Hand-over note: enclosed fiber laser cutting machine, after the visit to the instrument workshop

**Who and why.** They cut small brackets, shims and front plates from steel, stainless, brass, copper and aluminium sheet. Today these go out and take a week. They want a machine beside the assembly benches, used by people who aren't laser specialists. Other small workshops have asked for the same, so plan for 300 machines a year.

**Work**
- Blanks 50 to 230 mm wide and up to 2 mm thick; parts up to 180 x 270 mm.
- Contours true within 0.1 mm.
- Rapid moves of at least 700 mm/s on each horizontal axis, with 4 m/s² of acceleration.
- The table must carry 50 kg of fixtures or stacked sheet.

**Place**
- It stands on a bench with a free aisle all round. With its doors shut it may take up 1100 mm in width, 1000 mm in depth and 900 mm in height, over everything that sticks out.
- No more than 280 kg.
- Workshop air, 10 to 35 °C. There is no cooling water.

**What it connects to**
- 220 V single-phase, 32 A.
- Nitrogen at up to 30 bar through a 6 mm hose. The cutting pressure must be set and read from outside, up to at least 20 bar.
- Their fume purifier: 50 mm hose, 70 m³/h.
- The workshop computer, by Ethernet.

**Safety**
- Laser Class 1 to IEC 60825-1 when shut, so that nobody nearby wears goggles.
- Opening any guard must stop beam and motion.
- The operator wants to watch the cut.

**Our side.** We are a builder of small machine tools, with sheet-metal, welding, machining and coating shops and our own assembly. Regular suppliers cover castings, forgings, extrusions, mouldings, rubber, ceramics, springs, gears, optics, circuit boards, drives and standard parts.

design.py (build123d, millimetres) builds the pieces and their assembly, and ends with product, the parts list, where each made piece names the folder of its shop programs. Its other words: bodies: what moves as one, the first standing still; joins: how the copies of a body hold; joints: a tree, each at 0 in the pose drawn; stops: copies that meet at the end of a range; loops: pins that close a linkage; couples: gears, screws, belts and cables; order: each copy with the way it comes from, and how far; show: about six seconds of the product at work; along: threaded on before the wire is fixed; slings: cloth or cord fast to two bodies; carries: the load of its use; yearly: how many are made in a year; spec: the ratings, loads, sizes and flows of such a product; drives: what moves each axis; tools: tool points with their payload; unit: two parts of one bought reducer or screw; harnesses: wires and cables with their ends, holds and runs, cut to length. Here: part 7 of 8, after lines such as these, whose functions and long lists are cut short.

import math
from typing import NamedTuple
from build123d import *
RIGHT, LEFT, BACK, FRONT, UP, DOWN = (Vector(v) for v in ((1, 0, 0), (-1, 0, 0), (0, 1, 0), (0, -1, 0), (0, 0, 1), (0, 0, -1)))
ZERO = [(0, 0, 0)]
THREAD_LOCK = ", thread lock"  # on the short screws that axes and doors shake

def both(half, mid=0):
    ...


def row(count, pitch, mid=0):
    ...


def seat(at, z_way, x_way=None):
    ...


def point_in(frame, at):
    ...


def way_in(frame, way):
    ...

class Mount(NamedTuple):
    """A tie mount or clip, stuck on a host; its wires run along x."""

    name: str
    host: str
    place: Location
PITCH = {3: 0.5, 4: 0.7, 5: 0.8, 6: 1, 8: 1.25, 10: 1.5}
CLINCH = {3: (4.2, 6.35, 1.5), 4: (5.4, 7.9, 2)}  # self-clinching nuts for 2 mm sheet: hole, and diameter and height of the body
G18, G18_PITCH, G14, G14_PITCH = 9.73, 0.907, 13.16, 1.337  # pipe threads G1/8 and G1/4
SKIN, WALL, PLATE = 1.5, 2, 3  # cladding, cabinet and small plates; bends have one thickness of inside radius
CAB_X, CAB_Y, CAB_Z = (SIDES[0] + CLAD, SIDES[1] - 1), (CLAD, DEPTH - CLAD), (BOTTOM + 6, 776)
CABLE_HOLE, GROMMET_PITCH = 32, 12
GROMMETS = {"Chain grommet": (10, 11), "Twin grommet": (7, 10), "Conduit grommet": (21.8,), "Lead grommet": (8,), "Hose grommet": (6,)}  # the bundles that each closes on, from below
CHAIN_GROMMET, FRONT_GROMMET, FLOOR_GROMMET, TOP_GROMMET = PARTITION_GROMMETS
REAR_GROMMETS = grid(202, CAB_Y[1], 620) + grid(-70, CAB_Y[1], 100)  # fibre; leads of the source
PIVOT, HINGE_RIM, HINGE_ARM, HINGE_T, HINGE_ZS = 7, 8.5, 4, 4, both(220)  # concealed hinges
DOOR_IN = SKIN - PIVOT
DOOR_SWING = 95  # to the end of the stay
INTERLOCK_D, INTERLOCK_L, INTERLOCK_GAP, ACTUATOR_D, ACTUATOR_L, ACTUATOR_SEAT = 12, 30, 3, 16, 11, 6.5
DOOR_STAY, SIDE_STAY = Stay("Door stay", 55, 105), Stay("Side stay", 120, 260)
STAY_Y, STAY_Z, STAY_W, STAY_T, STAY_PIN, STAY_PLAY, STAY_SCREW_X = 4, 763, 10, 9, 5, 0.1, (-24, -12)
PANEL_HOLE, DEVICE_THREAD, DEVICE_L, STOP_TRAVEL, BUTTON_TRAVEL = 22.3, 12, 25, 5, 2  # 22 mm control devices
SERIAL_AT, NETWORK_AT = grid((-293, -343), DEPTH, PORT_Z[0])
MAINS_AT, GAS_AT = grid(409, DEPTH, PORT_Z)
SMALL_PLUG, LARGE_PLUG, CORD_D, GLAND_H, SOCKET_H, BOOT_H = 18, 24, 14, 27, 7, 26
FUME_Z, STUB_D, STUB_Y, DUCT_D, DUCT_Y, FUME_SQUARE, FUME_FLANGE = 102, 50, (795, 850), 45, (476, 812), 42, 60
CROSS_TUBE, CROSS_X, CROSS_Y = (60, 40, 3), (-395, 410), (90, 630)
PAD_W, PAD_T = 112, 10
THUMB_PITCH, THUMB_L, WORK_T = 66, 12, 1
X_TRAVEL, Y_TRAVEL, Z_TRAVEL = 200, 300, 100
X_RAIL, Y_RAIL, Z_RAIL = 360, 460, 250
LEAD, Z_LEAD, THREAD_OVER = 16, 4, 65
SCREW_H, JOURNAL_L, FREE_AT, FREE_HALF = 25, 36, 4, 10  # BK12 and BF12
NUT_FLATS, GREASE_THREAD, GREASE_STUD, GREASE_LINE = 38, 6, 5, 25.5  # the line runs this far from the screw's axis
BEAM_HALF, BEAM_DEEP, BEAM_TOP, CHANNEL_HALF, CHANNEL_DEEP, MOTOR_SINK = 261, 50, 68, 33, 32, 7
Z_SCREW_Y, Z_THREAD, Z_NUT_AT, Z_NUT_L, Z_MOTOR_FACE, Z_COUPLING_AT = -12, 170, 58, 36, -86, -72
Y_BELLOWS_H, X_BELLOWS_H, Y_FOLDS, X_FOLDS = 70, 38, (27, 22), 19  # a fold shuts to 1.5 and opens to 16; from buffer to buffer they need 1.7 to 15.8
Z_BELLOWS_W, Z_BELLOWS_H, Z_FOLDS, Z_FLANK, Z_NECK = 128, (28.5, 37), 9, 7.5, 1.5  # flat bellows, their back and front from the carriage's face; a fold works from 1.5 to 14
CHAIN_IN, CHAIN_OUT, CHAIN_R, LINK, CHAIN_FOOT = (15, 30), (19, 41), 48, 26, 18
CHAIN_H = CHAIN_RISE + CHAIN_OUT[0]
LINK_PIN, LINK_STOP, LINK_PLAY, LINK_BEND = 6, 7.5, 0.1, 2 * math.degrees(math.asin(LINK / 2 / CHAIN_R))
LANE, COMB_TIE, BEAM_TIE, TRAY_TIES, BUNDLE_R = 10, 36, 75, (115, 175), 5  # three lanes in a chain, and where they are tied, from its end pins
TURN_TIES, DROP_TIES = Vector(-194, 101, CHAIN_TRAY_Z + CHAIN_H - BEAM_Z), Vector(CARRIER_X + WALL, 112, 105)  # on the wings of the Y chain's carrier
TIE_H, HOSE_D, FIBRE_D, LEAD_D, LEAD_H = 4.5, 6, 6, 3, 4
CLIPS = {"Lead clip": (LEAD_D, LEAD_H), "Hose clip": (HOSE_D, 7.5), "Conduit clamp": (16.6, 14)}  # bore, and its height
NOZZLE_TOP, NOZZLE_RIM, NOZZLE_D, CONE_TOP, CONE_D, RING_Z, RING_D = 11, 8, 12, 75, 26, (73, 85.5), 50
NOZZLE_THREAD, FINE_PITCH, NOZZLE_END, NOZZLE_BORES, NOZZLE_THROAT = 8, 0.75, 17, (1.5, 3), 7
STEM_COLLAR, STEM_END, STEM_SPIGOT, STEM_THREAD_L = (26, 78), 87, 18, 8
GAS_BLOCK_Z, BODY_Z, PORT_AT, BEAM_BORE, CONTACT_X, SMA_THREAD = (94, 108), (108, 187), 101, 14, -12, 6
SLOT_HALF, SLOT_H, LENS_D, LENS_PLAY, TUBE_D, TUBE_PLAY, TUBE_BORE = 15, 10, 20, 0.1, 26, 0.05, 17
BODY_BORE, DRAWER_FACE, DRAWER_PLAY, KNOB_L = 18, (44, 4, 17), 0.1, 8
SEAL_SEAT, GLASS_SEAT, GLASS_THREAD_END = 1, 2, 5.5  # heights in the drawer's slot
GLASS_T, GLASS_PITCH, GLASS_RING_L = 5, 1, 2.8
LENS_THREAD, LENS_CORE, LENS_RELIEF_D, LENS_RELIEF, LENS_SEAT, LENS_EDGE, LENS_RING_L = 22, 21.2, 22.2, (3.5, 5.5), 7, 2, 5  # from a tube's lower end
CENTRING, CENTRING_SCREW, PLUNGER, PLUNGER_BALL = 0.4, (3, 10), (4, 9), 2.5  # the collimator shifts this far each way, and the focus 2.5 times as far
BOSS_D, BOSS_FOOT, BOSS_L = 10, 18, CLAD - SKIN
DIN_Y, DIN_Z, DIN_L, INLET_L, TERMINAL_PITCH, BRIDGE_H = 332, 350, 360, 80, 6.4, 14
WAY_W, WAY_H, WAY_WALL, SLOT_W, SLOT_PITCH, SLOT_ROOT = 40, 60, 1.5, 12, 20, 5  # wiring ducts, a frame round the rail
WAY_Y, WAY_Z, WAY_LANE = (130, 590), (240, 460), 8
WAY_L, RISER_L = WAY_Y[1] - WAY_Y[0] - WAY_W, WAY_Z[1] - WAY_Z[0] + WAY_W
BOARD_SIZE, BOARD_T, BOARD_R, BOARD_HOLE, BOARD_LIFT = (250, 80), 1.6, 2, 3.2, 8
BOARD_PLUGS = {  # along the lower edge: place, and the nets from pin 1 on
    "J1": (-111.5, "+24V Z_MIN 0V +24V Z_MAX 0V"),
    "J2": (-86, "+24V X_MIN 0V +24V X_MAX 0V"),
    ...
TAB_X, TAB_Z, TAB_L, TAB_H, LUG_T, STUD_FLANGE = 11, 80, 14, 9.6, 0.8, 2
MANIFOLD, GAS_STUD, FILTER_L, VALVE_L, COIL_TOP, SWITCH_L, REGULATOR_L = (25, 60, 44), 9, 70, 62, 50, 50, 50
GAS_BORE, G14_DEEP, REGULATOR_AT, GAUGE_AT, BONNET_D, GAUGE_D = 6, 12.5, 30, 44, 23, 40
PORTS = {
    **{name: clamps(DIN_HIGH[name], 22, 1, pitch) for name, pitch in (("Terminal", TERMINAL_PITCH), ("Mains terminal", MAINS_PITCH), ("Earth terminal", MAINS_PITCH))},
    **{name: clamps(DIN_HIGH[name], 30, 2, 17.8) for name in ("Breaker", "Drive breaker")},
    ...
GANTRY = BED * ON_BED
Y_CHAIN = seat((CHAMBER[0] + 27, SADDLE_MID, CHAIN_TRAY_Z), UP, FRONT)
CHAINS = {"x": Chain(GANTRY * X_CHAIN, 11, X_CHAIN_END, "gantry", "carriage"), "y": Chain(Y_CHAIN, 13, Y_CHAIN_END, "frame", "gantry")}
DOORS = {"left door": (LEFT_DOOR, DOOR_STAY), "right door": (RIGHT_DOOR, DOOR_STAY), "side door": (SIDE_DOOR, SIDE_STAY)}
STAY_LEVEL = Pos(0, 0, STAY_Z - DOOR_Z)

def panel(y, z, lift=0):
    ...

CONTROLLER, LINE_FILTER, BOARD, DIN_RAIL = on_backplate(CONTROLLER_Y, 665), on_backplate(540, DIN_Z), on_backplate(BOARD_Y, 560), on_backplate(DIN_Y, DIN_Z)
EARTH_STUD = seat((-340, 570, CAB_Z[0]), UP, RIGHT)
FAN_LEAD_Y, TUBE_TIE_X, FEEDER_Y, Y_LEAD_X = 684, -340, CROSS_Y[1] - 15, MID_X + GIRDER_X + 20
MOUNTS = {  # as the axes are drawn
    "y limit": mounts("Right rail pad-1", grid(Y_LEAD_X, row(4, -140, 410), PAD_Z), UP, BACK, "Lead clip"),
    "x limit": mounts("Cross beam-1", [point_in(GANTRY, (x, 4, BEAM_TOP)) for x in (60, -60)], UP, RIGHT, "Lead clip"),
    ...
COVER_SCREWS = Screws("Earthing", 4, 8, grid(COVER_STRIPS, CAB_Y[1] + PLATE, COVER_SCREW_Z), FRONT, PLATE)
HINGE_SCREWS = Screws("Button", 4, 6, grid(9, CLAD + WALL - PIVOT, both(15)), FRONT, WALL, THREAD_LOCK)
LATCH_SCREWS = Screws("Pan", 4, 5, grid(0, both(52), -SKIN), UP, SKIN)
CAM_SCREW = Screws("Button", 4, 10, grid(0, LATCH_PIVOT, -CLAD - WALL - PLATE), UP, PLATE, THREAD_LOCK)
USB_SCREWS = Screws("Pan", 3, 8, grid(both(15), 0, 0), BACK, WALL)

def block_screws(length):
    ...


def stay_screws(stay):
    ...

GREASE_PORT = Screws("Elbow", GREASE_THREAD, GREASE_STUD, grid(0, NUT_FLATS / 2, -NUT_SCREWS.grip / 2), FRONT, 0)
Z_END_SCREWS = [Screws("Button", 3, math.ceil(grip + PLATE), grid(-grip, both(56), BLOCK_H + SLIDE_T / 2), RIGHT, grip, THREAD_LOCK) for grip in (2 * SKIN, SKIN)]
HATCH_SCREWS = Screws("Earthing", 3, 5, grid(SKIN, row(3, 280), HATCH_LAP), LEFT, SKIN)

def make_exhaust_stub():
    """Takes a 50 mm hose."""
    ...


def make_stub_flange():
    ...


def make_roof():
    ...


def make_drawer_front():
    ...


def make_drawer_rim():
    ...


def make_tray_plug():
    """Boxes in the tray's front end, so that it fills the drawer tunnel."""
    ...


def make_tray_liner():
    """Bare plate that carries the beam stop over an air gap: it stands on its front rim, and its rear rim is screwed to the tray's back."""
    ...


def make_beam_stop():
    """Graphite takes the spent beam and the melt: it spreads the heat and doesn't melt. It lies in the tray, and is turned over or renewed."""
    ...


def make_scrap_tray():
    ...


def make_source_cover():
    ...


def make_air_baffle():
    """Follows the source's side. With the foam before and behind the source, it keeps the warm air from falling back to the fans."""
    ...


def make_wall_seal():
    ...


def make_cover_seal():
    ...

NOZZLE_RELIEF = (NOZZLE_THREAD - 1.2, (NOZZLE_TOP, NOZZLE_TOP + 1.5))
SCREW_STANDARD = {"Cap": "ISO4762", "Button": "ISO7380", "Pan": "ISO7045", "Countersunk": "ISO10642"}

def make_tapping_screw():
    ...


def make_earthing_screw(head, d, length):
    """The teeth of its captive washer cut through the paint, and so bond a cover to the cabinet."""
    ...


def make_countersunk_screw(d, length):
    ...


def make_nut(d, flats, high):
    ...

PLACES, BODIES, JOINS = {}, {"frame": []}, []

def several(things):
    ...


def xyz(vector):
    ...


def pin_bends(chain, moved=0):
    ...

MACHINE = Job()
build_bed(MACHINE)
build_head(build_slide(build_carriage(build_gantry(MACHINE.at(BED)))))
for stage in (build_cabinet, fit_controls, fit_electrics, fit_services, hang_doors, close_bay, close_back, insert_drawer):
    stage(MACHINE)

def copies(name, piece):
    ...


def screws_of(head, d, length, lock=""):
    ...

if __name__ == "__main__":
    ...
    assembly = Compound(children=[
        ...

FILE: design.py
        *copies("Inlet nut", make_nut(G14, 17, 4)),  # Inlet nut
        *copies("Source cover", make_source_cover()),  # Source cover
        *copies("Air baffle", make_air_baffle()),  # Air baffle
        *copies("Wall seal", make_wall_seal()),  # Wall seal
        *copies("Cover seal", make_cover_seal()),  # Cover seal
        *copies("Exhaust stub", make_exhaust_stub()),  # Exhaust stub
        *copies("Stub flange", make_stub_flange()),  # Stub flange
        *copies("Roof", make_roof()),  # Roof
        *copies("Drawer front", make_drawer_front()),  # Drawer front
        *copies("Drawer rim", make_drawer_rim()),  # Drawer rim
        *copies("Scrap tray", make_scrap_tray()),  # Scrap tray
        *copies("Tray liner", make_tray_liner()),  # Tray liner
        *copies("Tray plug", make_tray_plug()),  # Tray plug
        *copies("Beam stop", make_beam_stop()),  # Beam stop
        *screws_of("Button", 3, 5),  # Button screw M3x5
        *screws_of("Button", 3, 5, THREAD_LOCK),  # Button screw M3x5, thread lock
        *screws_of("Button", 3, 6, THREAD_LOCK),  # Button screw M3x6, thread lock
        *screws_of("Button", 3, 8, THREAD_LOCK),  # Button screw M3x8, thread lock
        *screws_of("Button", 3, 10),  # Button screw M3x10
        *screws_of("Button", 4, 6),  # Button screw M4x6
        *screws_of("Button", 4, 6, THREAD_LOCK),  # Button screw M4x6, thread lock
        *screws_of("Button", 4, 8),  # Button screw M4x8
        *screws_of("Button", 4, 8, THREAD_LOCK),  # Button screw M4x8, thread lock
        *screws_of("Button", 4, 10),  # Button screw M4x10

        *copies("Countersunk screw M4x8, thread lock", make_countersunk_screw(4, 8)),  # Countersunk screw M4x8, thread lock
        *copies("Countersunk screw M3x10, thread lock", make_countersunk_screw(3, 10)),  # Countersunk screw M3x10, thread lock
        *screws_of("Button", 4, 10, THREAD_LOCK),  # Button screw M4x10, thread lock
        *screws_of("Button", 4, 20),  # Button screw M4x20
        *screws_of("Button", 5, 8),  # Button screw M5x8
        *screws_of("Cap", 3, 10),  # Cap screw M3x10
        *screws_of("Cap", 3, 12),  # Cap screw M3x12
        *screws_of("Cap", 3, 16),  # Cap screw M3x16
        *screws_of("Cap", 3, 18),  # Cap screw M3x18
        *screws_of("Cap", 3, 20),  # Cap screw M3x20
        *screws_of("Cap", 4, 10),  # Cap screw M4x10
        *screws_of("Cap", 4, 12),  # Cap screw M4x12
        *screws_of("Cap", 4, 16),  # Cap screw M4x16
        *screws_of("Cap", 4, 20),  # Cap screw M4x20
        *screws_of("Cap", 4, 30),  # Cap screw M4x30
        *screws_of("Cap", 4, 35),  # Cap screw M4x35
        *screws_of("Cap", 5, 16),  # Cap screw M5x16
        *screws_of("Cap", 5, 20),  # Cap screw M5x20
        *screws_of("Cap", 5, 25),  # Cap screw M5x25
        *screws_of("Cap", 5, 35),  # Cap screw M5x35
        *screws_of("Cap", 6, 10),  # Cap screw M6x10
        *screws_of("Cap", 6, 16),  # Cap screw M6x16
        *screws_of("Cap", 6, 40),  # Cap screw M6x40
        *screws_of("Cap", 8, 30),  # Cap screw M8x30
        *screws_of("Pan", 3, 6),  # Pan screw M3x6
        *screws_of("Pan", 3, 8),  # Pan screw M3x8
        *screws_of("Pan", 4, 5),  # Pan screw M4x5
        *copies("Earthing screw M3x5", make_earthing_screw("Button", 3, 5)),  # Earthing screw M3x5
        *copies("Earthing screw M4x8", make_earthing_screw("Pan", 4, 8)),  # Earthing screw M4x8
        *copies("Tapping screw", make_tapping_screw()),  # Tapping screw
    ])

# ---------------------------------------------------------------- the product
BLACK, WHITE, SLATE, GRAPHITE, GREY = "#141418 paint", "#e4e0e6 paint", "#5a5e72 paint", "#3e434a paint", "#8c8c90 paint"
S235, DC01, AL6061, ANODISED = "mild steel S235", "steel DC01", "aluminium 6061-T6", "black anodised"
MADE = [
    (S235, GREY, "Base plate, Left plinth, Right plinth, Cross tube, Girder, Girder cap, Fume floor, Front bearer, Rear bearer, Drawer guide, Hopper side, Left rail pad, Right rail pad"),
    (S235, "blackened steel", "Table frame, Lower jaw, Tray liner"),
    (S235, GRAPHITE, "Source bar, Gas bracket, Lifting block, Fume duct, Duct flange, Exhaust stub, Stub flange, Fixing strip"),
    (S235, SLATE, "Hatch bar"),
    (S235, BLACK, "Y end plate, X end plate, Door stile"),
    (DC01, SLATE, "Front wall, Left wall, Right wall, Hatch cover, Gas recess, Switch cover, Switch shelf, Jamb lip, Door lip, Sill lip, Side door lip"),
    (DC01, BLACK, "Roof, Corner panel, Corner cap, Front door, Side door, Window frame, Light trap, Y chain carrier, X chain carrier, X limit flag, Left Z cover, Right Z cover"),
    (DC01, WHITE, "Left skirt, Skirt cap, Right post, Post rim, Drawer front, Drawer rim, Scrap tray, Tray plug"),
    (DC01, GRAPHITE, "Rear wall, Left partition, Right partition, Chain tray, Data panel, Supply panel, Source cover, Air baffle, Air hood, Drawer tunnel"),
    ("galvanised steel DX51D", "zinc steel", "Backplate"),
    ("stainless steel 304", "stainless steel", "Spark screen, Spatter plate, Focus shim"),
    (AL6061, "aluminium", "Clamp bar, Left saddle, Right saddle, Cross beam, Motor bracket, Nut housing, X carriage, Z motor mount, Z bearing block, Z nut housing, Z slide, Gas manifold"),
    (AL6061, ANODISED, "Handle bar, Handle post, Head body, Gas block, Window drawer, Locking ring, Sensor cone, Collimator tube"),
    ("brass C360", "brass", "Focus tube, Focus dial, Nozzle stem"),
    ("copper", "copper", "Nozzle"),
    ("ceramic Al2O3", "white ceramic", "Ceramic ring"),
    ("acrylic", "#00a00a clear", "Window"),
    ("foam", "black foam", "Jamb seal, Door seal, Sill seal, Side door seal, Wall seal, Cover seal"),
    ("graphite", "graphite", "Beam stop"),
    ("FR4", "green plastic", "Interface board"),
]


def thread(d, pitch, zs, male=False):
    return {"male": male, "d": d, "pitch": pitch, "from": [0, 0, zs[0]], "to": [0, 0, zs[1]]}


def tapped(screws, deep=None):
    return [{"male": False, "d": screws.d, "pitch": PITCH[screws.d], "from": xyz(p + screws.way * screws.grip),
             "to": xyz(p + screws.way * (screws.grip + deep if deep else screws.length + 0.7))} for p in screws.at]


def bought(what, material, finish, grams, threads=(), **more):
    return {"bought": what, "material": material, "finish": finish, "grams": round(grams, 3), **({"threads": list(threads)} if threads else {}), **more}


def axis_pieces(axis, rail, screw, motor):
    (d, lead, journal, length, nut_grams), (servo, motor_grams, shaft_grams) = screw, motor
    guide = f"profile rail and carriage 15, standard, {rail} long, two blocks of 11.4 kN"
    ball_screw = f"ball screw {d} x {lead}, C5, {length} of thread, with flange nut"
    return {
        f"{axis} rail": bought(guide, "bearing steel", "ground steel", 1.45 * rail),
        f"{axis} block": bought(guide, "bearing steel", "ground steel", 180, tapped(block_screws(10), 5)),
        f"{axis} ball screw": bought(ball_screw, "bearing steel", "ground steel", 0.0055 * d * d * (length + 30), [thread(journal, 1, (-22, -JOURNAL_L), True)]),
        f"{axis} ball nut": bought(ball_screw, "bearing steel", "ground steel", nut_grams, tapped(GREASE_PORT, GREASE_STUD + 2) * (axis != "Z")),
        f"{axis} motor": bought(servo, "aluminium", "black paint", motor_grams),
        f"{axis} motor shaft": bought(servo, "steel C45", "ground steel", shaft_grams),
    }


def bellows_piece(wide, high, folds):
    return bought(f"bellows way cover {wide} x {high}, {folds} folds, spark-proof", "rubber coated fabric", "black rubber", 170, flexible=True)


def stay_pieces(stay):
    unit = f"sliding door stay for cabinets, arm {stay.arm}, either hand"
    return {
        f"{stay.name} foot": bought(unit, S235, "zinc steel", 21, tapped(stay_screws(stay), STAY_T)),
        f"{stay.name} arm": bought(unit, S235, "zinc steel", 0.25 * stay.arm),
        f"{stay.name} channel": bought(unit, S235, "zinc steel", 0.32 * stay.arm),
    }


BK12, BF12, FK10 = "fixed screw support BK12, axis 25 high", "free screw support BF12, axis 25 high", "fixed screw support FK10, flange 42"
HINGE, SWING_LATCH = "concealed weld-on cabinet hinge, pin 4", "swing-handle cabinet latch 28 x 116 with key lock"
E_STOP, KEY_SWITCH = "emergency stop button 22 mm, 28 mm head, twist release, 2 NC, with lug and plug-in socket", "key selector switch 22 mm, off, on and sprung reset, 2 NO, with lug, plug-in socket and two keys"
PUSH_BUTTON, FAN = "latching stainless push button 22 mm, 24 V ring light, with lug and plug-in socket", "axial fan 80 x 80 x 25 with brushless motor, 24 V 2.4 W, 64 m3/h"
DRAG_CHAIN, SMA_SOCKET = "drag chain 15 x 30 inside, R 48, pitch 26, with end brackets", "SMA socket, screw-in M6x0.75, with sprung centre contact"
BALL_PLUNGER = "ball plunger M4 x 9, slot, steel, 4 to 9 N"
M22 = [thread(22, 1.5, (0, -DEVICE_THREAD), True)]
G14_STUD = [thread(G14, G14_PITCH, (0, -GAS_STUD), True)]
PIECES = {name: {"folder": name.lower().replace(" ", "_"), "material": material, "finish": finish} for material, finish, names in MADE for name in names.split(", ")}
PIECES["Nozzle"]["threads"] = [thread(NOZZLE_THREAD, FINE_PITCH, (NOZZLE_RELIEF[1][1], NOZZLE_END), True)]
PIECES["Nozzle stem"]["threads"] = [thread(NOZZLE_THREAD, FINE_PITCH, (NOZZLE_TOP, NOZZLE_TOP + STEM_THREAD_L))]
PIECES["Focus tube"]["threads"] = PIECES["Collimator tube"]["threads"] = [thread(LENS_THREAD, FINE_PITCH, (0, LENS_RELIEF[0]))]
PIECES["Window drawer"]["threads"] = [thread(LENS_THREAD, GLASS_PITCH, (BODY_Z[0] + SLOT_H, BODY_Z[0] + GLASS_THREAD_END))]
PIECES |= {name: {"bought": f"{SCREW_STANDARD[name.split()[0]]} {name.removesuffix(THREAD_LOCK).split()[2]}"} for name in PLACES if name.split()[0] in SCREW_STANDARD}
PIECES["Cap screw M3x12"]["finish"] = PIECES["Cap screw M4x12"]["finish"] = "zinc steel"
PIECES |= {
    "Tapping screw": {"bought": "TAPPING 4.2x13"},
    "Nut M3": {"bought": "ISO4032 M3"},
    "Nut M4": {"bought": "ISO4032 M4"},
    "Centring screw": {"bought": "ISO4026 M3x10"},
    "Beam dowel": {"bought": "ISO2338 6x16"},
    "Beam washer": {"bought": "ISO7089 M8"},
    "Index pin": {"bought": "ISO2338 2.5x8"},
    "Eccentric pin": {"bought": "ISO2338 3x8"},
    "Stop pin": {"bought": "ISO2338 4x10"},
    "Dial O-ring": {"bought": "ORING 12x1.5"},
    "Nozzle O-ring": {"bought": "ORING 16x1"},
    "Bearing outer ring": {"bought": "BEARING 608"},
    "Bearing inner ring": {"bought": "BEARING 608"},
    "Weld boss": bought("weld-on threaded boss M4, 10 x 18.5, foot 18", S235, "zinc steel", 11.5, [thread(4, PITCH[4], (0, BOSS_L))]),
    **{f"Clinch nut M{d}": bought(f"self-clinching nut S-M{d}-2, knurled", "steel", "zinc steel", 0.04 * d * d, [thread(d, PITCH[d], (-1.4, high))]) for d, (_, _, high) in CLINCH.items()},
    "Screen spacer": bought("spacer sleeve 12 x 4.5 x 12.5", "stainless steel 304", "stainless steel", 9.6),
    "Weld stud": bought("capacitor-discharge weld stud M3 x 10", S235, "copper", 0.6, [thread(3, PITCH[3], (1, 10), True)]),
    "Panel nut": bought("thin panel nut M22x1.5, hexagon 26, 4 thick", "brass", "nickel", 7, [thread(22, 1.5, (0, 4))]),
    "Sensor nut": bought("thin sensor nut M12x1, hexagon 17, 4 thick", "brass", "nickel", 4.6, [thread(INTERLOCK_D, 1, (0, 4))]),
    **{f"Earthing screw M{d}x{length}": bought(f"earthing screw with captive toothed washer, M{d}, {length} under the washer", "steel", "zinc steel", 0.013 * d * d * length,
                                                [thread(d, PITCH[d], (0, -length), True)]) for _, d, length, *_ in (HATCH_SCREWS, COVER_SCREWS)},
    "Inlet nut": bought("thin panel nut G1/4, hexagon 17, 4 thick", "brass", "nickel", 4, [thread(G14, G14_PITCH, (0, 4))]),
    "Thumb screw": bought("knurled thumb screw M4 x 12, with collar, head 16 x 9.5", "steel", "blackened steel", 9, [thread(4, PITCH[4], (0, -THUMB_L), True)]),
    "Drawer knob": bought("knurled thumb screw M4 x 8, with collar, head 16 x 9.5", "steel", "blackened steel", 8.5, [thread(4, PITCH[4], (0, -KNOB_L), True)]),
    "Foot": bought("rubber foot 36 x 27 with steel washer, for M6", "rubber", "black rubber", 28),
    **{name: bought(f"split sealing grommet with cellular core for a 32 mm hole, 2 mm panel, bore {' and '.join(map(str, bores))}", "rubber", "black rubber", 5) for name, bores in GROMMETS.items()},
    "Tube bush": bought("open ribbed end bush for box tube 60 x 40 x 3", "PA6", "black plastic", 5),
    "Conduit clamp": bought("screw-down clamp for corrugated conduit 12", "PA6", "black plastic", 3),
    "Fibre grommet": bought("split strain-relief grommet for a 32 mm hole, 2 mm panel and 6 mm cable", "rubber", "black rubber", 8),
    "Small plug": bought("hole plug 18 mm, flat head 22", "PA6", "#9a9a98 plastic", 1.2),
    "Large plug": bought("hole plug 24 mm, flat head 28", "PA6", "#80848e plastic", 1.9),
    "Work sheet": bought("brass sheet 254 x 310 x 1", "brass C260", "brass", 670, prop=True),
    **axis_pieces("Y", Y_RAIL, (16, LEAD, 12, Y_TRAVEL + THREAD_OVER, 228), ("AC servo motor 60 flange, 220 V 400 W, 1.27 N m, 3000 rpm, encoder", 1240, 60)),
    **axis_pieces("X", X_RAIL, (16, LEAD, 12, X_TRAVEL + THREAD_OVER, 228), ("AC servo motor 60 flange, 220 V 200 W, 0.64 N m, 3000 rpm, encoder", 840, 60)),
    **axis_pieces("Z", Z_RAIL, (12, Z_LEAD, 10, Z_THREAD, 137), ("AC servo motor 40 flange, 220 V 100 W, 0.32 N m, 3000 rpm, encoder, 0.32 N m brake", 682, 18)),
    "Fixed support": bought(BK12, "steel C45", "blackened steel", 361),
    "Fixed support inner": bought(BK12, "bearing steel", "ground steel", 39, [thread(12, 1, (-26, -34))]),
    "Free support": bought(BF12, "steel C45", "blackened steel", 258),
    "Free support inner": bought(BF12, "bearing steel", "ground steel", 14),
    "Flange support": bought(FK10, "steel C45", "blackened steel", 190),
    "Flange support inner": bought(FK10, "bearing steel", "ground steel", 30, [thread(10, 1, (-26, -34))]),
    "Grease elbow": bought("swivel grease elbow M6 with 35 extension and nipple", "brass", "nickel", 12, [{**tapped(GREASE_PORT, GREASE_STUD)[0], "male": True}]),
    "Circlip": bought("circlip DIN 471 10 x 1", "spring steel", "blackened steel", 0.4, flexible=True),
    "Z circlip": bought("circlip DIN 471 8 x 0.8", "spring steel", "blackened steel", 0.2, flexible=True),
    "Coupling": bought("bellows coupling 32 x 40, clamp hubs 14 and 10, 5 N m", "aluminium", "aluminium", 58),
    "Z coupling": bought("bellows coupling 25 x 32, clamp hubs 8 and 8, 2 N m", "aluminium", "aluminium", 30),
    "Buffer": bought("polyurethane buffer ring 30 x 21 x 6", "rubber", "black rubber", 2.6),
    "Limit sensor": bought("inductive limit sensor 8 x 8, 2 mm at its side, PNP 24 V, normally closed", "zinc", "yellow plastic", 8),
    "X limit sensor": bought("inductive limit sensor 8 x 8, 2 mm at its top, PNP 24 V, normally closed", "zinc", "yellow plastic", 8),
    "Front bellows": bellows_piece(PAD_W, Y_BELLOWS_H, Y_FOLDS[0]),
    "Rear bellows": bellows_piece(PAD_W, Y_BELLOWS_H, Y_FOLDS[1]),
    "Left bellows": bellows_piece(2 * BEAM_TOP, X_BELLOWS_H, X_FOLDS),
    "Right bellows": bellows_piece(2 * BEAM_TOP, X_BELLOWS_H, X_FOLDS),
    **{f"{end} bellows": bought(f"flat bellows way cover {Z_BELLOWS_W} wide, {Z_FOLDS} folds, spark-proof", "rubber coated fabric", "black rubber", 45,
                                tapped(Z_END_SCREWS[0], PLATE), flexible=True) for end in ("Lower", "Upper")},
    "Chain link": bought(DRAG_CHAIN, "PA6-GF30", "black plastic", 8),
    "Fixed chain end": bought(DRAG_CHAIN, "PA6-GF30", "black plastic", 8.3),
    "Moving chain end": bought(DRAG_CHAIN, "PA6-GF30", "black plastic", 6.8),
    "Hinge foot": bought(HINGE, S235, "zinc steel", 25, tapped(HINGE_SCREWS, HINGE_T)),
    "Hinge leaf": bought(HINGE, S235, "zinc steel", 14),
    **stay_pieces(DOOR_STAY),
    **stay_pieces(SIDE_STAY),
    "Door catch": bought("neodymium magnetic catch 40 x 14, 4 kg", "ABS", "black plastic", 18),  # 28 N on painted sheet; a door's foam pushes 13 N
    "Sill catch": bought("slim neodymium magnetic catch 40 x 10, flush face, 3 kg", "zinc", "black paint", 30),  # 20 N on painted sheet: both catches, less the foam, leave 35 N at the handle
    "Interlock sensor": bought("coded magnetic safety interlock switch M12x1, two contacts, 24 V, on within 5 mm, off from 12", "stainless steel 304", "stainless steel", 18,
                               [thread(INTERLOCK_D, 1, (0, INTERLOCK_L), True)]),
    "Interlock actuator": bought("coded actuator 16 x 11 for a magnetic safety switch", "PBT-GF30", "red plastic", 4),
    "Latch case": bought(SWING_LATCH, "zinc", "chrome", 130, tapped(LATCH_SCREWS)),
    "Latch barrel": bought(SWING_LATCH, "zinc", "chrome", 11),
    "Latch handle": bought(SWING_LATCH, "zinc", "chrome", 40, tapped(CAM_SCREW._replace(grip=PLATE - 1))),
    "Latch cam": bought("flat latch cam, reach 34, square 7", S235, "zinc steel", 14),
    "Emergency stop": bought(E_STOP, "PA6", "chrome", 35, M22),
    "Emergency stop head": bought(E_STOP, "aluminium", "#c8141e paint", 12),
    "Stop legend": bought("emergency stop legend disc 46", "PC", "#f0a810 plastic", 1.5),
    "Legend tag": bought("legend holder for 22 mm devices, 32 x 48", "ABS", "black plastic", 1.2),
    "Push button": bought(PUSH_BUTTON, "stainless steel 304", "stainless steel", 28, M22),
    "Push button cap": bought(PUSH_BUTTON, "stainless steel 304", "stainless steel", 5),
    "Key switch": bought(KEY_SWITCH, "PA6", "black plastic", 35, M22),
    "Key barrel": bought(KEY_SWITCH, "zinc", "chrome", 18),
    "Key": bought(KEY_SWITCH, "brass", "nickel", 8),
    "Key ring": bought("split ring 21, wire 1.2", "spring steel", "nickel", 0.6),
    "USB socket": bought("panel socket USB-A 3.0, screws 30 apart", "PVC", "#2858b8 plastic", 9, tapped(USB_SCREWS, 8)),
    "Fan frame": bought(FAN, "PBT-GF30", "black plastic", 43.5),
    "Fan rotor": bought(FAN, "PBT-GF30", "black plastic", 30),
    "Fan guard": bought("wire finger guard 80", "steel", "chrome", 16),
    "Cable gland": bought("cable gland M22x1.5, for 10 to 14 mm", "PA6", "#d8d8d4 plastic", 14, M22),
    "Gas inlet": bought("bulkhead union G1/4 for 6 mm hose, 30 bar", "brass", "nickel", 40, [thread(G14, G14_PITCH, (0, -DEVICE_THREAD), True)]),
    "Serial socket": bought("round panel coupler 22 mm, RS232", "PA6", "black plastic", 18, M22 + [thread(22, 1.5, (3, SOCKET_H), True)]),
    "Socket cap": bought("screw-on dust cap 22 with strap", "TPE", "black plastic", 3, [thread(22, 1.5, (3, SOCKET_H))]),
    "Network socket": bought("round panel coupler 22 mm, RJ45", "PA6", "black plastic", 18, M22),
    "Network plug": bought("RJ45 plug with boot", "PC", "#1c8890 plastic", 4),
    "Laser source": bought("air-cooled fiber laser source, 1200 W of light at 1080 nm, 220 V 4000 W, with its fans, a two-channel safety input "
                           "and a 6 mm delivery cable rated for a moving bend radius of 80 mm", "aluminium", "aluminium", 22000),
    "Lamp": bought("LED machine lamp 24 V 6 W, 300 long", "aluminium", "white plastic", 190),
    "Servo drive": bought("servo drive 220 V 400 W, EtherCAT, 24 V supply for control and brake, safe stop 1 on two channels: brakes, then takes off the torque after 0.2 s", "PC-ABS V0", "dark grey plastic", 1000),
    "Motion controller": bought("laser motion controller with height control, EtherCAT, Ethernet, USB, 24 V 12 W", "steel", "black paint", 750),
    "Line filter": bought("mains filter 250 V 30 A", "steel", "nickel", 380),
    "DIN rail": bought(f"DIN rail 35 x 7.5, {DIN_L} long", "steel", "zinc steel", 130),
    "Inlet rail": bought("DIN rail 35 x 7.5, 80 long", "steel", "zinc steel", 25),
    "Breaker": bought("circuit breaker and isolator 2-pole C25 400 V", "PA6-GF30 V0", "light grey plastic", 220),
    "Drive breaker": bought("circuit breaker 2-pole C10 400 V", "PA6-GF30 V0", "light grey plastic", 220),
    "Contactor": bought("contactor 32 A, coil 24 V, with mirror contact and double box terminals", "PA6-GF30 V0", "light grey plastic", 254),
    "Power supply": bought("rail power supply 24 V 5 A", "aluminium", "aluminium", 432),
    "Safety relay": bought("safety relay 24 V, two channels, monitored reset, four outputs", "PA6-GF30 V0", "yellow plastic", 193),
    "Guard relay": bought("safety relay 24 V for coded magnetic switches, two channels, automatic reset, four outputs", "PA6-GF30 V0", "yellow plastic", 193),
    "Terminal": bought("rail terminal 4 mm2, 32 A", "PA6-GF30 V0", "grey plastic", 9),
    "Mains terminal": bought("rail terminal 6 mm2, 41 A", "PA6-GF30 V0", "grey plastic", 14),
    "Earth terminal": bought("rail earth terminal 6 mm2, its screwed foot bonds the rail", "PA6-GF30 V0", "#7cb428 plastic", 22),
    "Terminal bridge": bought("plug-in bridge for three rail terminals", "copper", "red plastic", 3),
    "End stop": bought("end bracket for DIN rail 35", "PA6", "grey plastic", 9),
    "Earth stud": bought("weld-on earth stud M4 x 10, flange 12", S235, "copper", 2.8, [thread(4, PITCH[4], (STUD_FLANGE, 12), True)]),
    "Earth tab": bought("weld-on earth tab 6.3 x 0.8", S235, "zinc steel", 0.8),
    "Tie mount": bought("self-adhesive cable tie mount 19 x 19", "PA6", "black plastic", 0.7),
    "Lead clip": bought("self-adhesive clip 16 x 8 for a 3 mm lead", "PA6", "black plastic", 0.3),
    "Hose clip": bought("self-adhesive clip 16 x 14, bore 6", "PA6", "black plastic", 0.6),
    "Wire duct": bought(f"slotted wiring duct 40 x 60, {WAY_L} long", "PVC", "grey plastic", 85),
    "Riser duct": bought(f"slotted wiring duct 40 x 60, {RISER_L} long", "PVC", "grey plastic", 42),
    "Duct cover": bought(f"cover for wiring duct 40, {WAY_L} long", "PVC", "grey plastic", 40),
    "Riser cover": bought(f"cover for wiring duct 40, {RISER_L} long", "PVC", "grey plastic", 25),
    "Board standoff": bought("brass board spacer M3 x 8 with stud", "brass", "brass", 1.8, [thread(3, PITCH[3], (0, -6), True), thread(3, PITCH[3], (BOARD_LIFT, 2))]),
    "Gas filter": bought("in-line gas filter G1/4, 5 um, 30 bar, for 6 mm hose", "stainless steel 316", "stainless steel", 110, G14_STUD),
    "Gas regulator": bought("miniature gas pressure regulator, adjustable stud G1/4, 30 bar in, 2 to 25 bar out, with 40 mm dial gauge", "brass", "brass", 380,
                            G14_STUD + [thread(G14, G14_PITCH, (REGULATOR_L, REGULATOR_L - G14_DEEP))]),
    "Gas valve": bought("solenoid valve, adjustable stud G1/4, normally shut, 30 bar, 24 V 8 W, for 6 mm hose", "brass", "brass", 320, G14_STUD),
    "Pressure switch": bought("pressure switch G1/4, 2 to 30 bar, 24 V", "brass", "brass", 80, G14_STUD),
    "Draught switch": bought("differential air pressure switch 20 to 200 Pa, normally open, 24 V", "PC", "light grey plastic", 60),
    "Gas elbow": bought("swivel elbow G1/8 for 6 mm hose, 30 bar", "brass", "nickel", 20, [thread(G18, G18_PITCH, (0, -6), True)]),
    "Collimator lens": bought("fused silica lens 20, f 50, coated for 1080 nm", "quartz glass", "clear", 1.8),
    "Focus lens": bought("fused silica lens 20, f 125, coated for 1080 nm", "quartz glass", "clear", 1.5),
    "Lens ring": bought("lens retaining ring M22x0.75, 5 long", "aluminium", ANODISED, 2, [thread(LENS_THREAD, FINE_PITCH, (0, LENS_RING_L), True)]),
    "Glass ring": bought("lens retaining ring M22x1, 2.8 long", "aluminium", ANODISED, 0.8, [thread(LENS_THREAD, GLASS_PITCH, (0, GLASS_RING_L), True)]),
    "Plunger body": bought(BALL_PLUNGER, "mild steel", "blackened steel", 0.7, [thread(PLUNGER[0], PITCH[PLUNGER[0]], (-PLUNGER[1], 0), True)]),
    "Plunger ball": bought(BALL_PLUNGER, "hardened steel", "hardened steel", 0.064),
    "Protective glass": bought("fused silica window 20 x 5, coated for 1080 nm", "quartz glass", "clear", 3.5),
    "Glass seal": bought("flanged FKM face seal 18 x 14.5 x 2.3 for a protective window", "rubber FKM", "black rubber", 0.3),
    "Contact pin": bought("spring contact 2 x 13, knurled barrel, gold plated", "brass", "gold", 0.3),
    "Contact bush": bought("press-fit insulating bush 4 x 2 x 8", "PTFE", "white plastic", 0.17),
    "Ceramic pin": bought("spring contact probe 1.5, 10.3 free, stroke 1.3, pointed, gold plated", "brass", "gold", 0.2),
    "Sensor socket": bought(SMA_SOCKET, "brass", "brass", 3, [thread(SMA_THREAD, FINE_PITCH, (0, -4.5), True)]),
    "Centre contact": bought(SMA_SOCKET, "brass", "gold", 0.2),
    "Height amplifier": bought("capacitive height sensor amplifier, 24 V", "aluminium", "aluminium", 40),
    "Fibre socket": bought("QBH fibre receiver with bayonet clamp", "stainless steel 304", "stainless steel", 220),
    "Fibre plug": bought("QBH fibre connector, air-cooled", "stainless steel 304", "stainless steel", 190),
}


def joint(name, kind, on, moves, frame, axis=UP, **more):
    return {"name": name, "type": kind, "on": on, "moves": moves, "at": xyz(frame.position), "axis": xyz(way_in(frame, axis)), **more}


def stay_pivot(door):
    frame, stay = DOORS[door]
    return joint(f"{door} stay", "hinge", "frame", f"{door} stay", STAY_LEVEL * frame * Pos(stay.pivot, STAY_Y))


def stay_slot(door):
    frame, stay = DOORS[door]
    pin = point_in(STAY_LEVEL * frame, (stay.pivot + stay.arm, STAY_Y))
    return {"between": [door, f"{door} stay"], "type": "slot", "at": xyz(pin), "axis": xyz(UP), "along": xyz(way_in(frame, RIGHT))}


def stay_stop(door):
    (arm,) = BODIES[f"{door} stay"]
    return {"joint": door, "at": DOOR_SWING, "between": [arm.replace("arm", "channel"), arm]}


def chain_pins(axis):
    chain = CHAINS[axis]
    bodies = [chain.fixed_body] + [f"{axis} link {k + 1}" for k in range(chain.links)]
    return [joint(link, "hinge", before, link, frame_of(BODIES[link][0]), FRONT, range=[-round(bend, 3), round(LINK_BEND - bend, 3)], limp=True)
            for before, link, bend in zip(bodies, bodies[1:], pin_bends(chain))]


def last_pin(axis):
    chain = CHAINS[axis]
    at = point_in(chain.place, (chain.reach, 0, CHAIN_H - CHAIN_OUT[0] / 2))
    return {"between": [f"{axis} link {chain.links}", chain.moving_body], "at": xyz(at), "axis": xyz(way_in(chain.place, FRONT))}


def traverse(*corners, speed=330):
    """The head runs through these x and y, and both chains roll with it."""
    moves = []
    for start, end in zip(map(Vector, corners), map(Vector, corners[1:])):
        count = math.ceil((end - start).length / (LINK / 2))
        for k in range(1, count + 1):
            at, move = start + (end - start) * (k / count), {}
            for (axis, chain), value in zip(CHAINS.items(), at):
                bends = zip(pin_bends(chain, at.dot(way_in(chain.place, RIGHT))), pin_bends(chain))
                move |= {f"{axis} axis": round(value, 3)} | {f"{axis} link {n}": round(now - drawn, 3) for n, (now, drawn) in enumerate(bends, 1)}
            moves.append({"move": move, "seconds": round((end - start).length / count / speed, 3), "steady": True})
    return moves


# 220 V 23 A: cord, inlet terminals, feeder in a clamped conduit through the rear cross tube, breaker C25, line filter; all in 6 mm2, one wire a clamp.
#   Contactor 1 feeds the source (18 A, 6 mm2). From its second line clamps, breaker C10 feeds the rail supply and, by contactor 2, the three drives (4 A, 1.5 mm2).
#   Drives 1, 2, 3 feed the Y, X and Z motors by a screened power cable and an encoder cable each; Z has a brake pair (24 V 0.3 A).
#   Earth goes to both rails, and from there to filter, supply, drives, source and bed; the cabinet and each door have a strap, the covers earthing screws.
#   The source's leads cross the chamber in a conduit.
# 24 V 5 A from the rail supply: controller (0.5 A), both safety relays and the contactor coils (0.7 A), four fans (0.1 A each), interface board (0.9 A),
#   and the control side of the drives with the Z brake (1.2 A), so that encoders and bus live through a stop.
#   Both channels of the safety relay run through the stop button.
#   The key's sprung position resets it, through the mirror contacts of both contactors: a welded one bars the reset.
#   Two outputs reach the coils through the key and button 1 (laser), and through button 2 (servos). The third closes the source's interlock loop.
#   The fourth feeds the guard relay, whose two channels run through the coded switches of the drawer and the three doors.
#   Two of its outputs close the source's safety input, and two hold off the drives' safe stop, which brakes the axes before it takes off their torque; one of these, READY, also feeds the gas valve and tells the controller.
#   An open guard thus cuts beam and axes twice each, while the source stays powered and cooled; once it is shut, the job waits for a new start.
#   The board takes six limit sensors and, in series, the gas pressure and draught switches: without either the job halts.
#   It switches the valve (0.35 A) and, for button 3, the lamp (0.25 A).
# Air: in each bay the lower fan blows in and the upper one out; the purifier draws on the chamber by the duct, and that on the gas bay by the hooded inlet. All grommets are sealed.
# Nitrogen, 25 bar: inlet, filter, regulator, manifold with pressure switch, valve, hose through both chains, head.
# The controller commands the drives by EtherCAT and the source through the board; it reads the height amplifier through both chains.
SIGNALS, LINKS, FEED, CONTROL = row(4, 13, 31.5)  # layers in the ducts, above the backplate
LOWER, UPPER = WAY_Z
(FRONT_OUTER, FRONT_INNER), (REAR_INNER, REAR_OUTER) = (both(WAY_LANE, y) for y in WAY_Y)  # lanes in the risers
IN_TUBE, TUBE_ENDS = CAB_Z[0] + 9, (CROSS_X[0] - 28, CROSS_X[1] + 25)
STANDS_OUT = {"ferrule": 5, "pluggable": 10, "RJ45": 22, "USB-A": 24, "D-sub": 34, "ring": 11, "spade": 12, "JST": 4}
COLOURS = {"L": "brown", "N": "blue", "PE": "green-yellow", "+24V": "red", "0V": "black"}
LOOMS = []


def frame_of(copy):
    name, number = copy.rsplit("-", 1)
    return PLACES[name][int(number) - 1]


def end_on(copy, by, at, out, row=RIGHT, **more):
    """A wire's end, in the coordinates of the copy that it serves."""
    frame = frame_of(copy)
    return {"on": copy, "by": by, "at": xyz(point_in(frame, at)), "out": xyz(way_in(frame, out)), "row": xyz(way_in(frame, row)), **more}


def port_of(copies, name=None, **more):
    """The end at a unit's port; terminals side by side make one end."""
    copies = several(copies)
    ports = PORTS[copies[0].rsplit("-", 1)[0]]
    port = ports[name or next(iter(ports))]
    end = end_on(copies[0], *port[:4], **more)
    pins = [point_in(frame_of(copy), pin) for copy in copies for pin in port.pins()]
    if pins:
        end.update(at=xyz(sum(pins, Vector()) / len(pins)), pins={str(k): xyz(pin) for k, pin in enumerate(pins, 1)})
    return end


def terminals(*numbers):
    return [f"Terminal-{k}" for k in numbers]


def board_plug(ref):
    return {"board": "Interface board-1", "ref": ref, "fitted_in_place": True, "keyed": "coding pins"}


def breakout(at, along, **more):
    return {"at": xyz(at), "along": xyz(Vector(along).normalized()), **more}


def floor_end(x, d):
    return {"by": "open", "at": [x, STUB_Y[1] + 20, d / 2 + 0.5], "out": xyz(FRONT)}


def duct_round(points):
    """The wiring duct that holds most of a way, if one does."""
    way = Wire.make_polygon(points, close=False)
    samples = [way @ share for share in row(20, 0.05, 0.5)]
    for name, length in (("Wire duct", WAY_L), ("Riser duct", RISER_L)):
        for k, place in enumerate(PLACES[name], 1):
            local = map(Plane(place).to_local_coords, samples)
            if sum(abs(p.X) < length / 2 and abs(p.Y) < WAY_W / 2 and 0 < p.Z < WAY_H for p in local) > 0.6 * len(samples):
                return f"{name}-{k}"


def rounded_length(points, r):
    legs = [Vector(b) - a for a, b in zip(points, points[1:])]
    turns = [math.radians(a.get_angle(b)) for a, b in zip(legs, legs[1:])]
    return math.ceil(sum(leg.length for leg in legs) - sum(r * (2 * math.tan(turn / 2) - turn) for turn in turns))

class Loom:
    """A harness. Its ways are led by hand from corner to corner and branch where they meet, or spring free at a given length."""

    def __init__(self, name, after, r=BUNDLE_R, **ends):
        self.name, self.after, self.r, self.ends = name, after, r, ends
        self.holds, self.runs, self.legs, self.wire_list, self.cable_list = {}, [], [], [], []
        LOOMS.append(self)

    def stop(self, item, r=None):
        """A mount becomes a hold, and is then known by its copy's name."""
        if not isinstance(item, Mount):
            return item
        copy = next(f"{item.name}-{k}" for k, place in enumerate(PLACES[item.name], 1) if place.position == item.place.position)
        kind, high = ("tie", TIE_H + (r or self.r)) if item.name == "Tie mount" else ("by", CLIPS[item.name][1])
        self.holds[copy] = {kind: copy, **breakout(point_in(item.place, UP * high), way_in(item.place, RIGHT))}
        return copy

    def point(self, item):
        item = self.stop(item)
        if not isinstance(item, str):
            return Vector(item)
        end = self.ends.get(item) or self.holds[item]
        if "board" in end:
            return point_in(BOARD, (BOARD_PLUGS[end["ref"]][0], -BOARD_SIZE[1] / 2 - STANDS_OUT["pluggable"], SIGNALS))
        return Vector(end["at"]) + Vector(end.get("out", ZERO[0])) * STANDS_OUT.get(end.get("by", "-").split()[0], 0)

    def lead(self, *way, **more):
        points = [self.point(item) for item in way]
        self.legs += [(a, b, more) for a, b in zip(points, points[1:]) if a != b]

    def spring(self, *via, **more):
        self.runs.append({"via": [item if isinstance(item, (str, int)) else xyz(item) for item in map(self.stop, via)], **more})

    def comb(self, z, lift, *ends, **more):
        """Leads each end through the nearest slot to a lane of a level duct; a number is a y to which the lane goes on."""
        ys = [y for y in ends if not isinstance(y, str)]
        for name in (name for name in ends if isinstance(name, str)):
            start = self.point(name)
            ys.append(SLOT_PITCH * round(start.Y / SLOT_PITCH))
            mouth = panel(ys[-1], min(WAY_Z, key=lambda level: abs(level - z)) + math.copysign(WAY_W / 2 + 5, start.Z - z), lift)
            askew = math.hypot(mouth.X - start.X, mouth.Y - start.Y) > SLOT_W / 3
            self.lead(name, *[mouth] * askew, panel(ys[-1], z, lift), **more)
        self.lead(panel(min(ys), z, lift), panel(max(ys), z, lift), **more)

    def chain(self, axis, lane):
        """Through a drag chain, tied at both its ends."""
        chain, number = CHAINS[axis], 1 + list(CHAINS).index(axis)
        fixed = self.bridge(f"{axis} fixed", f"Fixed chain end-{number}", chain.place * Pos(-COMB_TIE, lane, TIE_H))
        moving = self.bridge(f"{axis} moving", f"Moving chain end-{number}", chain.place * seat((chain.reach - COMB_TIE, lane, CHAIN_H - TIE_H), DOWN, RIGHT))
        self.spring(fixed, chain.links * LINK + 2 * COMB_TIE, moving, chain=True)

    def bridge(self, name, host, place):
        """A tie round a bridge between two slots; the wires run along x of its place."""
        self.holds[name] = {"tie": host, **breakout(point_in(place, UP * self.r), way_in(place, RIGHT))}
        return name

    def grommet(self, copy, bore=0):
        """Through a grommet, in that bore from below."""
        frame, places = frame_of(copy), row(len(GROMMETS[copy.rsplit("-", 1)[0]]), GROMMET_PITCH)
        self.holds[copy] = {"by": copy, **breakout(point_in(frame, (places[bore], 0, -WALL / 2)), way_in(frame, UP))}
        return copy

    def on_tray(self, tie, lane):
        return self.bridge("tray", "Chain tray-1", Y_CHAIN * Pos(-TRAY_TIES[tie], lane, 0))

    def on_wing(self, lane):
        return self.bridge("wing", "Y chain carrier-1", GANTRY * seat(TURN_TIES + FRONT * lane, DOWN, RIGHT))

    def wires(self, size, amps, *links):
        """Each link names a net and then the pins that it joins, one after the other."""
        for net, *pins in map(str.split, links):
            colour = COLOURS.get(net.split(">")[0].rstrip("12345"), "violet")
            self.wire_list += [[net, a, b, f"{size} {colour}", amps * (net != "PE")] for a, b in zip(pins, pins[1:])]

    def cable(self, kind, d, start, end, **more):
        self.cable_list.append({"kind": kind, "d": d, "from": start, "to": end, **more})

    def sensor_leads(self, plug, *sensors):
        nets = BOARD_PLUGS[self.ends[plug]["ref"]][1].split()
        for k, sensor in enumerate(sensors):
            cores = [[nets[3 * k + n], str(3 * k + n + 1), str(n + 1), colour, 0.03] for n, colour in enumerate(("brown", "black", "blue"))]
            self.cable("3x0.14 chain cable grey", LEAD_D, plug, sensor, cores=cores)

    def guard_leads(self, plug, first, *switches):
        """Two contacts each, from that pin on."""
        pins = iter(list(enumerate(BOARD_PLUGS[self.ends[plug]["ref"]][1].split(), 1))[first - 1:])
        for switch in switches:
            cores = [[net, str(pin), core, colour, 0.05] for core, colour, (pin, net) in zip("1234", ("brown", "white", "blue", "black"), pins)]
            self.cable("4x0.14 cable yellow", 4, plug, switch, cores=cores)

    def branch_out(self):
        """Turns the legs into runs from stop to stop."""
        def key(p):
            return tuple(xyz(p))

        stops = {key(self.point(name)): name for name in (*self.ends, *self.holds)}
        corners, links = {*stops, *(key(p) for leg in self.legs for p in leg[:2])}, {}
        for a, b, more in self.legs:
            on_leg = sorted((p for p in corners if (a - p).length + (b - p).length < (b - a).length + 1e-3), key=lambda p: (a - p).length)
            for p, q in zip(on_leg, on_leg[1:]):
                links.setdefault(p, {})[q] = links.setdefault(q, {})[p] = more
        for p, others in links.items():
            if len(others) > 2 and p not in stops:
                ways = [(Vector(q) - p).normalized() for q in others]
                stops[p] = f"fork {len(self.holds) + 1}"
                self.holds[stops[p]] = breakout(p, min(ways, key=lambda way: min(map(way.dot, ways))))
        for start in stops:
            while links.get(start):
                way = [start]
                while len(way) == 1 or way[-1] not in stops:
                    following, more = links[way[-1]].popitem()
                    del links[following][way[-1]]
                    way.append(following)
                duct, dressed = duct_round(way), more.get("dressed", not self.cable_list)
                bend = BUNDLE_R if dressed else 4 * min(cable["d"] for cable in self.cable_list)
                how = {**more, "in": duct} if duct else {**more, "dressed": dressed}
                self.spring(stops[start], rounded_length(way, bend), *way[1:-1], stops[way[-1]], **how)

    def harness(self):
        if self.legs:
            self.branch_out()
        parts = {"name": self.name, "after": self.after, "ends": self.ends, "holds": self.holds, "runs": self.runs, "wires": self.wire_list, "cables": self.cable_list}
        return {name: part for name, part in parts.items() if part}


def wire_mains():
    inlet = ["Mains terminal-1", "Mains terminal-2", "Earth terminal-4"]
    cord = Loom("Mains cord", "@supply panel", supply=floor_end(MAINS_AT.X, CORD_D), strip={"by": "strip", **breakout(MAINS_AT + FRONT * 45, FRONT)},
                inlet=port_of(inlet[:2], "bottom"), earth=port_of(inlet[2], "bottom"))
    cord.holds["gland"] = {"by": "Cable gland-1", **breakout(MAINS_AT + BACK * 8, FRONT)}
    cord.spring("supply", 190, "gland", 53, "strip")
    cord.spring("strip", 145, "inlet", cover="sleeve")
    cord.spring("strip", 175, (385, 610, 155), "earth")  # the longest core lets go last
    cord.cable("3x6 black rubber cord", CORD_D, "supply", "strip", cores=[[net, str(k), str(k), COLOURS[net], 22.7 * (k < 3)] for k, net in enumerate(("L", "N", "PE"), 1)])
    cord.wires("6 mm2", 22.7, "L strip.1 inlet.1", "N strip.2 inlet.2", "PE strip.3 earth.1")

    feeder = Loom("Feeder", "@gas train", inlet=port_of(inlet, "top"), breaker=port_of("Breaker-1", "top"), earth=port_of("Earth terminal-1", "top"))
    feeder.holds["duct"] = breakout(panel(REAR_OUTER, LOWER, FEED), UP)
    start, tie, right, left = (feeder.point(stop) for stop in ("inlet", *MOUNTS["feeder"], *MOUNTS["feeder conduit"]))
    feeder.lead(start, start + FRONT * 30, (tie.X, start.Y - 30, tie.Z), tie, tie + BACK * 20, right + RIGHT * 28, right, cover="sleeve")
    feeder.spring(MOUNTS["feeder conduit"][0], round((right - left).length), MOUNTS["feeder conduit"][1], cover="conduit 12")
    feeder.lead(left, left + LEFT * 28, left + (-28, 0, 45), panel(FEEDER_Y, 120, FEED), panel(REAR_OUTER, 190, FEED), "duct", cover="sleeve")
    feeder.lead("duct", panel(REAR_OUTER, UPPER, FEED))
    feeder.comb(UPPER, FEED, REAR_OUTER, "earth", "breaker")
    feeder.wires("6 mm2", 22.7, "L inlet.1 breaker.1", "N inlet.2 breaker.2", "PE inlet.3 earth.1")

    lower = Loom("Lower links", "@backplate", main=port_of("Breaker-1", "bottom"), filter=port_of("Line filter-1", "bottom"), branch=port_of("Drive breaker-1", "bottom"),
                 contactor=port_of("Contactor-2", "bottom"), supply=port_of("Power supply-1", "in"), earth=port_of(["Earth terminal-2", "Earth terminal-3"], "bottom"), bed=port_of("Earth stud-1"))
    lower.comb(LOWER - WAY_LANE, LINKS, REAR_INNER, "filter", "earth", "main", "branch", "contactor", "supply")
    lower.lead("bed", panel(EARTH_STUD.position.Y, CAB_Z[0] + 3, LINKS), panel(REAR_INNER, 190, LINKS), panel(REAR_INNER, LOWER - WAY_LANE, LINKS))
    lower.wires("6 mm2", 22.7, "L1 main.1 filter.1", "N1 main.2 filter.2", "PE earth.1 bed.1")
    lower.wires("1.5 mm2", 4.7, "L3 contactor.1 branch.1 supply.1", "N3 contactor.2 branch.2 supply.2", "PE earth.2 supply.3")

    drives = {f"drive{k}": port_of(f"Servo drive-{k}", "mains") for k in (1, 2, 3)}
    upper = Loom("Upper links", "Interface board-1", filter=port_of("Line filter-1", "top"), laser=port_of("Contactor-1", "top"),
                 servos=port_of("Contactor-2", "top"), earth=port_of(["Earth terminal-2", "Earth terminal-3"], "top"), **drives)
    upper.comb(UPPER, LINKS, *upper.ends)
    upper.wires("6 mm2", 22.7, "L2 filter.1 laser.1", "N2 filter.2 laser.2", "PE filter.3 earth.1")
    upper.wires("1.5 mm2", 4, "L4 servos.1 drive1.1 drive2.1 drive3.1", "N4 servos.2 drive1.2 drive2.2 drive3.2", "PE earth.2 drive1.3 drive2.3 drive3.3")
    branch = Loom("Branch link", "Interface board-1", laser=port_of("Contactor-1", "second top"), breaker=port_of("Drive breaker-1", "top"))
    branch.spring("laser", 75, "breaker")
    branch.wires("6 mm2", 4.7, "L2 laser.1 breaker.1", "N2 laser.2 breaker.2")

    bond = Loom("Cabinet strap", "@cabinet", bed=port_of("Earth tab-1"), wall=port_of("Earth tab-5"))
    bond.spring("bed", 126, "wall")
    bond.wires("4 mm2", 0, "PE bed.1 wall.1")
    for k, (door, (frame, _)) in enumerate(DOORS.items(), 2):
        strap = Loom(f"{door.capitalize()} strap", "@cabinet", jamb=port_of(f"Earth tab-{k}"), door=port_of(f"Earth tab-{k + 4}"))
        strap.spring("jamb", 120, point_in(frame, (TAB_X + 8, DOOR_IN + TAB_H + 3, 0)), "door")
        strap.wires("2.5 mm2 flex", 0, "PE jamb.1 door.1")


def wire_source():
    loom = Loom("Source", "Laser source-1", 10, **{name: port_of("Laser source-1", name, fitted_in_place=True) for name in PORTS["Laser source"]}, plug=board_plug("J3"),
                contactor=port_of("Contactor-1", "bottom"), earth=port_of("Earth terminal-1", "bottom"), socket=port_of("Serial socket-1", after="@data panel"),
                relay=port_of("Guard relay-1", "beam", keyed="coding pins", fitted_in_place=True))
    wall, bay = REAR_GROMMETS[1] + BACK * 7, FLOOR_GROMMET + LEFT * 12
    loom.holds.update(wall=breakout(wall, BACK), bay=breakout(bay, LEFT))
    under = Vector(wall.X, loom.point("mains").Y, wall.Z)
    loom.lead(wall, wall + BACK * 26 + LEFT * 4, loom.point("mains") + DOWN * 70, "mains", dressed=True)
    for name, length in (("control", 110), ("serial", 110), ("safety", 142)):
        loom.spring("wall", length, under + UP * 25, name)
    loom.spring("wall", 8, loom.grommet("Conduit grommet-2"), 80, MOUNTS["source"][0], 159, (wall.X - 15, 550, 72), MOUNTS["source"][1], 70, loom.grommet("Conduit grommet-1"), 11, "bay",
                cover="conduit 16")
    loom.lead(bay, panel(bay.Y, bay.Z, FEED), panel(REAR_INNER, 190, FEED), panel(REAR_INNER, LOWER, FEED), dressed=True)
    loom.comb(LOWER, FEED, REAR_INNER, "earth", "contactor", dressed=True)
    foot, head = (loom.stop(MOUNTS[name][0], 2.75) for name in ("rear riser", "upper duct"))
    loom.spring("bay", 280, panel(560, 130, LINKS), foot)
    loom.lead(foot, panel(REAR_OUTER, UPPER - WAY_LANE, SIGNALS), head, panel(400, UPPER - WAY_LANE, SIGNALS))
    loom.comb(UPPER - WAY_LANE, SIGNALS, 400, "plug", "relay")
    loom.spring("bay", 235, (SERIAL_AT.X - 10, 570, 95), "socket")
    loom.wires("6 mm2", 18, "L5 contactor.1 mains.1", "N5 contactor.2 mains.2", "PE earth.1 mains.3")
    colours = ("white", "brown", "green", "yellow", "grey", "pink", "blue", "red")
    loom.cable("8x0.14 screened cable grey", 5.5, "plug", "control", cores=[[net, str(k + 1), str(k + 1), colours[k], 0.05] for k, net in enumerate(BOARD_PLUGS["J3"][1].split())])
    loom.cable("4x0.14 screened cable yellow", 4, "relay", "safety", cores=[[f"BEAM_{net}", pin, pin, colour, 0.05] for net, pin, colour in zip(("A1", "A2", "B1", "B2"), "1234", colours)])
    loom.cable("3x0.14 screened cable grey", 4.5, "socket", "serial", cores=[[net, pin, pin, colour, 0.01] for net, pin, colour in zip(("RXD", "TXD", "GND"), "235", colours)])


def through_front_tube(loom, y, mount, *before):
    """From the right bay to the left one, lying in the tube's bushes, and back along its top to a tie."""
    tie = loom.point(MOUNTS["front tube"][mount])
    loom.lead(*before, (TUBE_ENDS[0], y, IN_TUBE), (TUBE_ENDS[0], tie.Y, tie.Z), tie, cover="braid")
    return tie
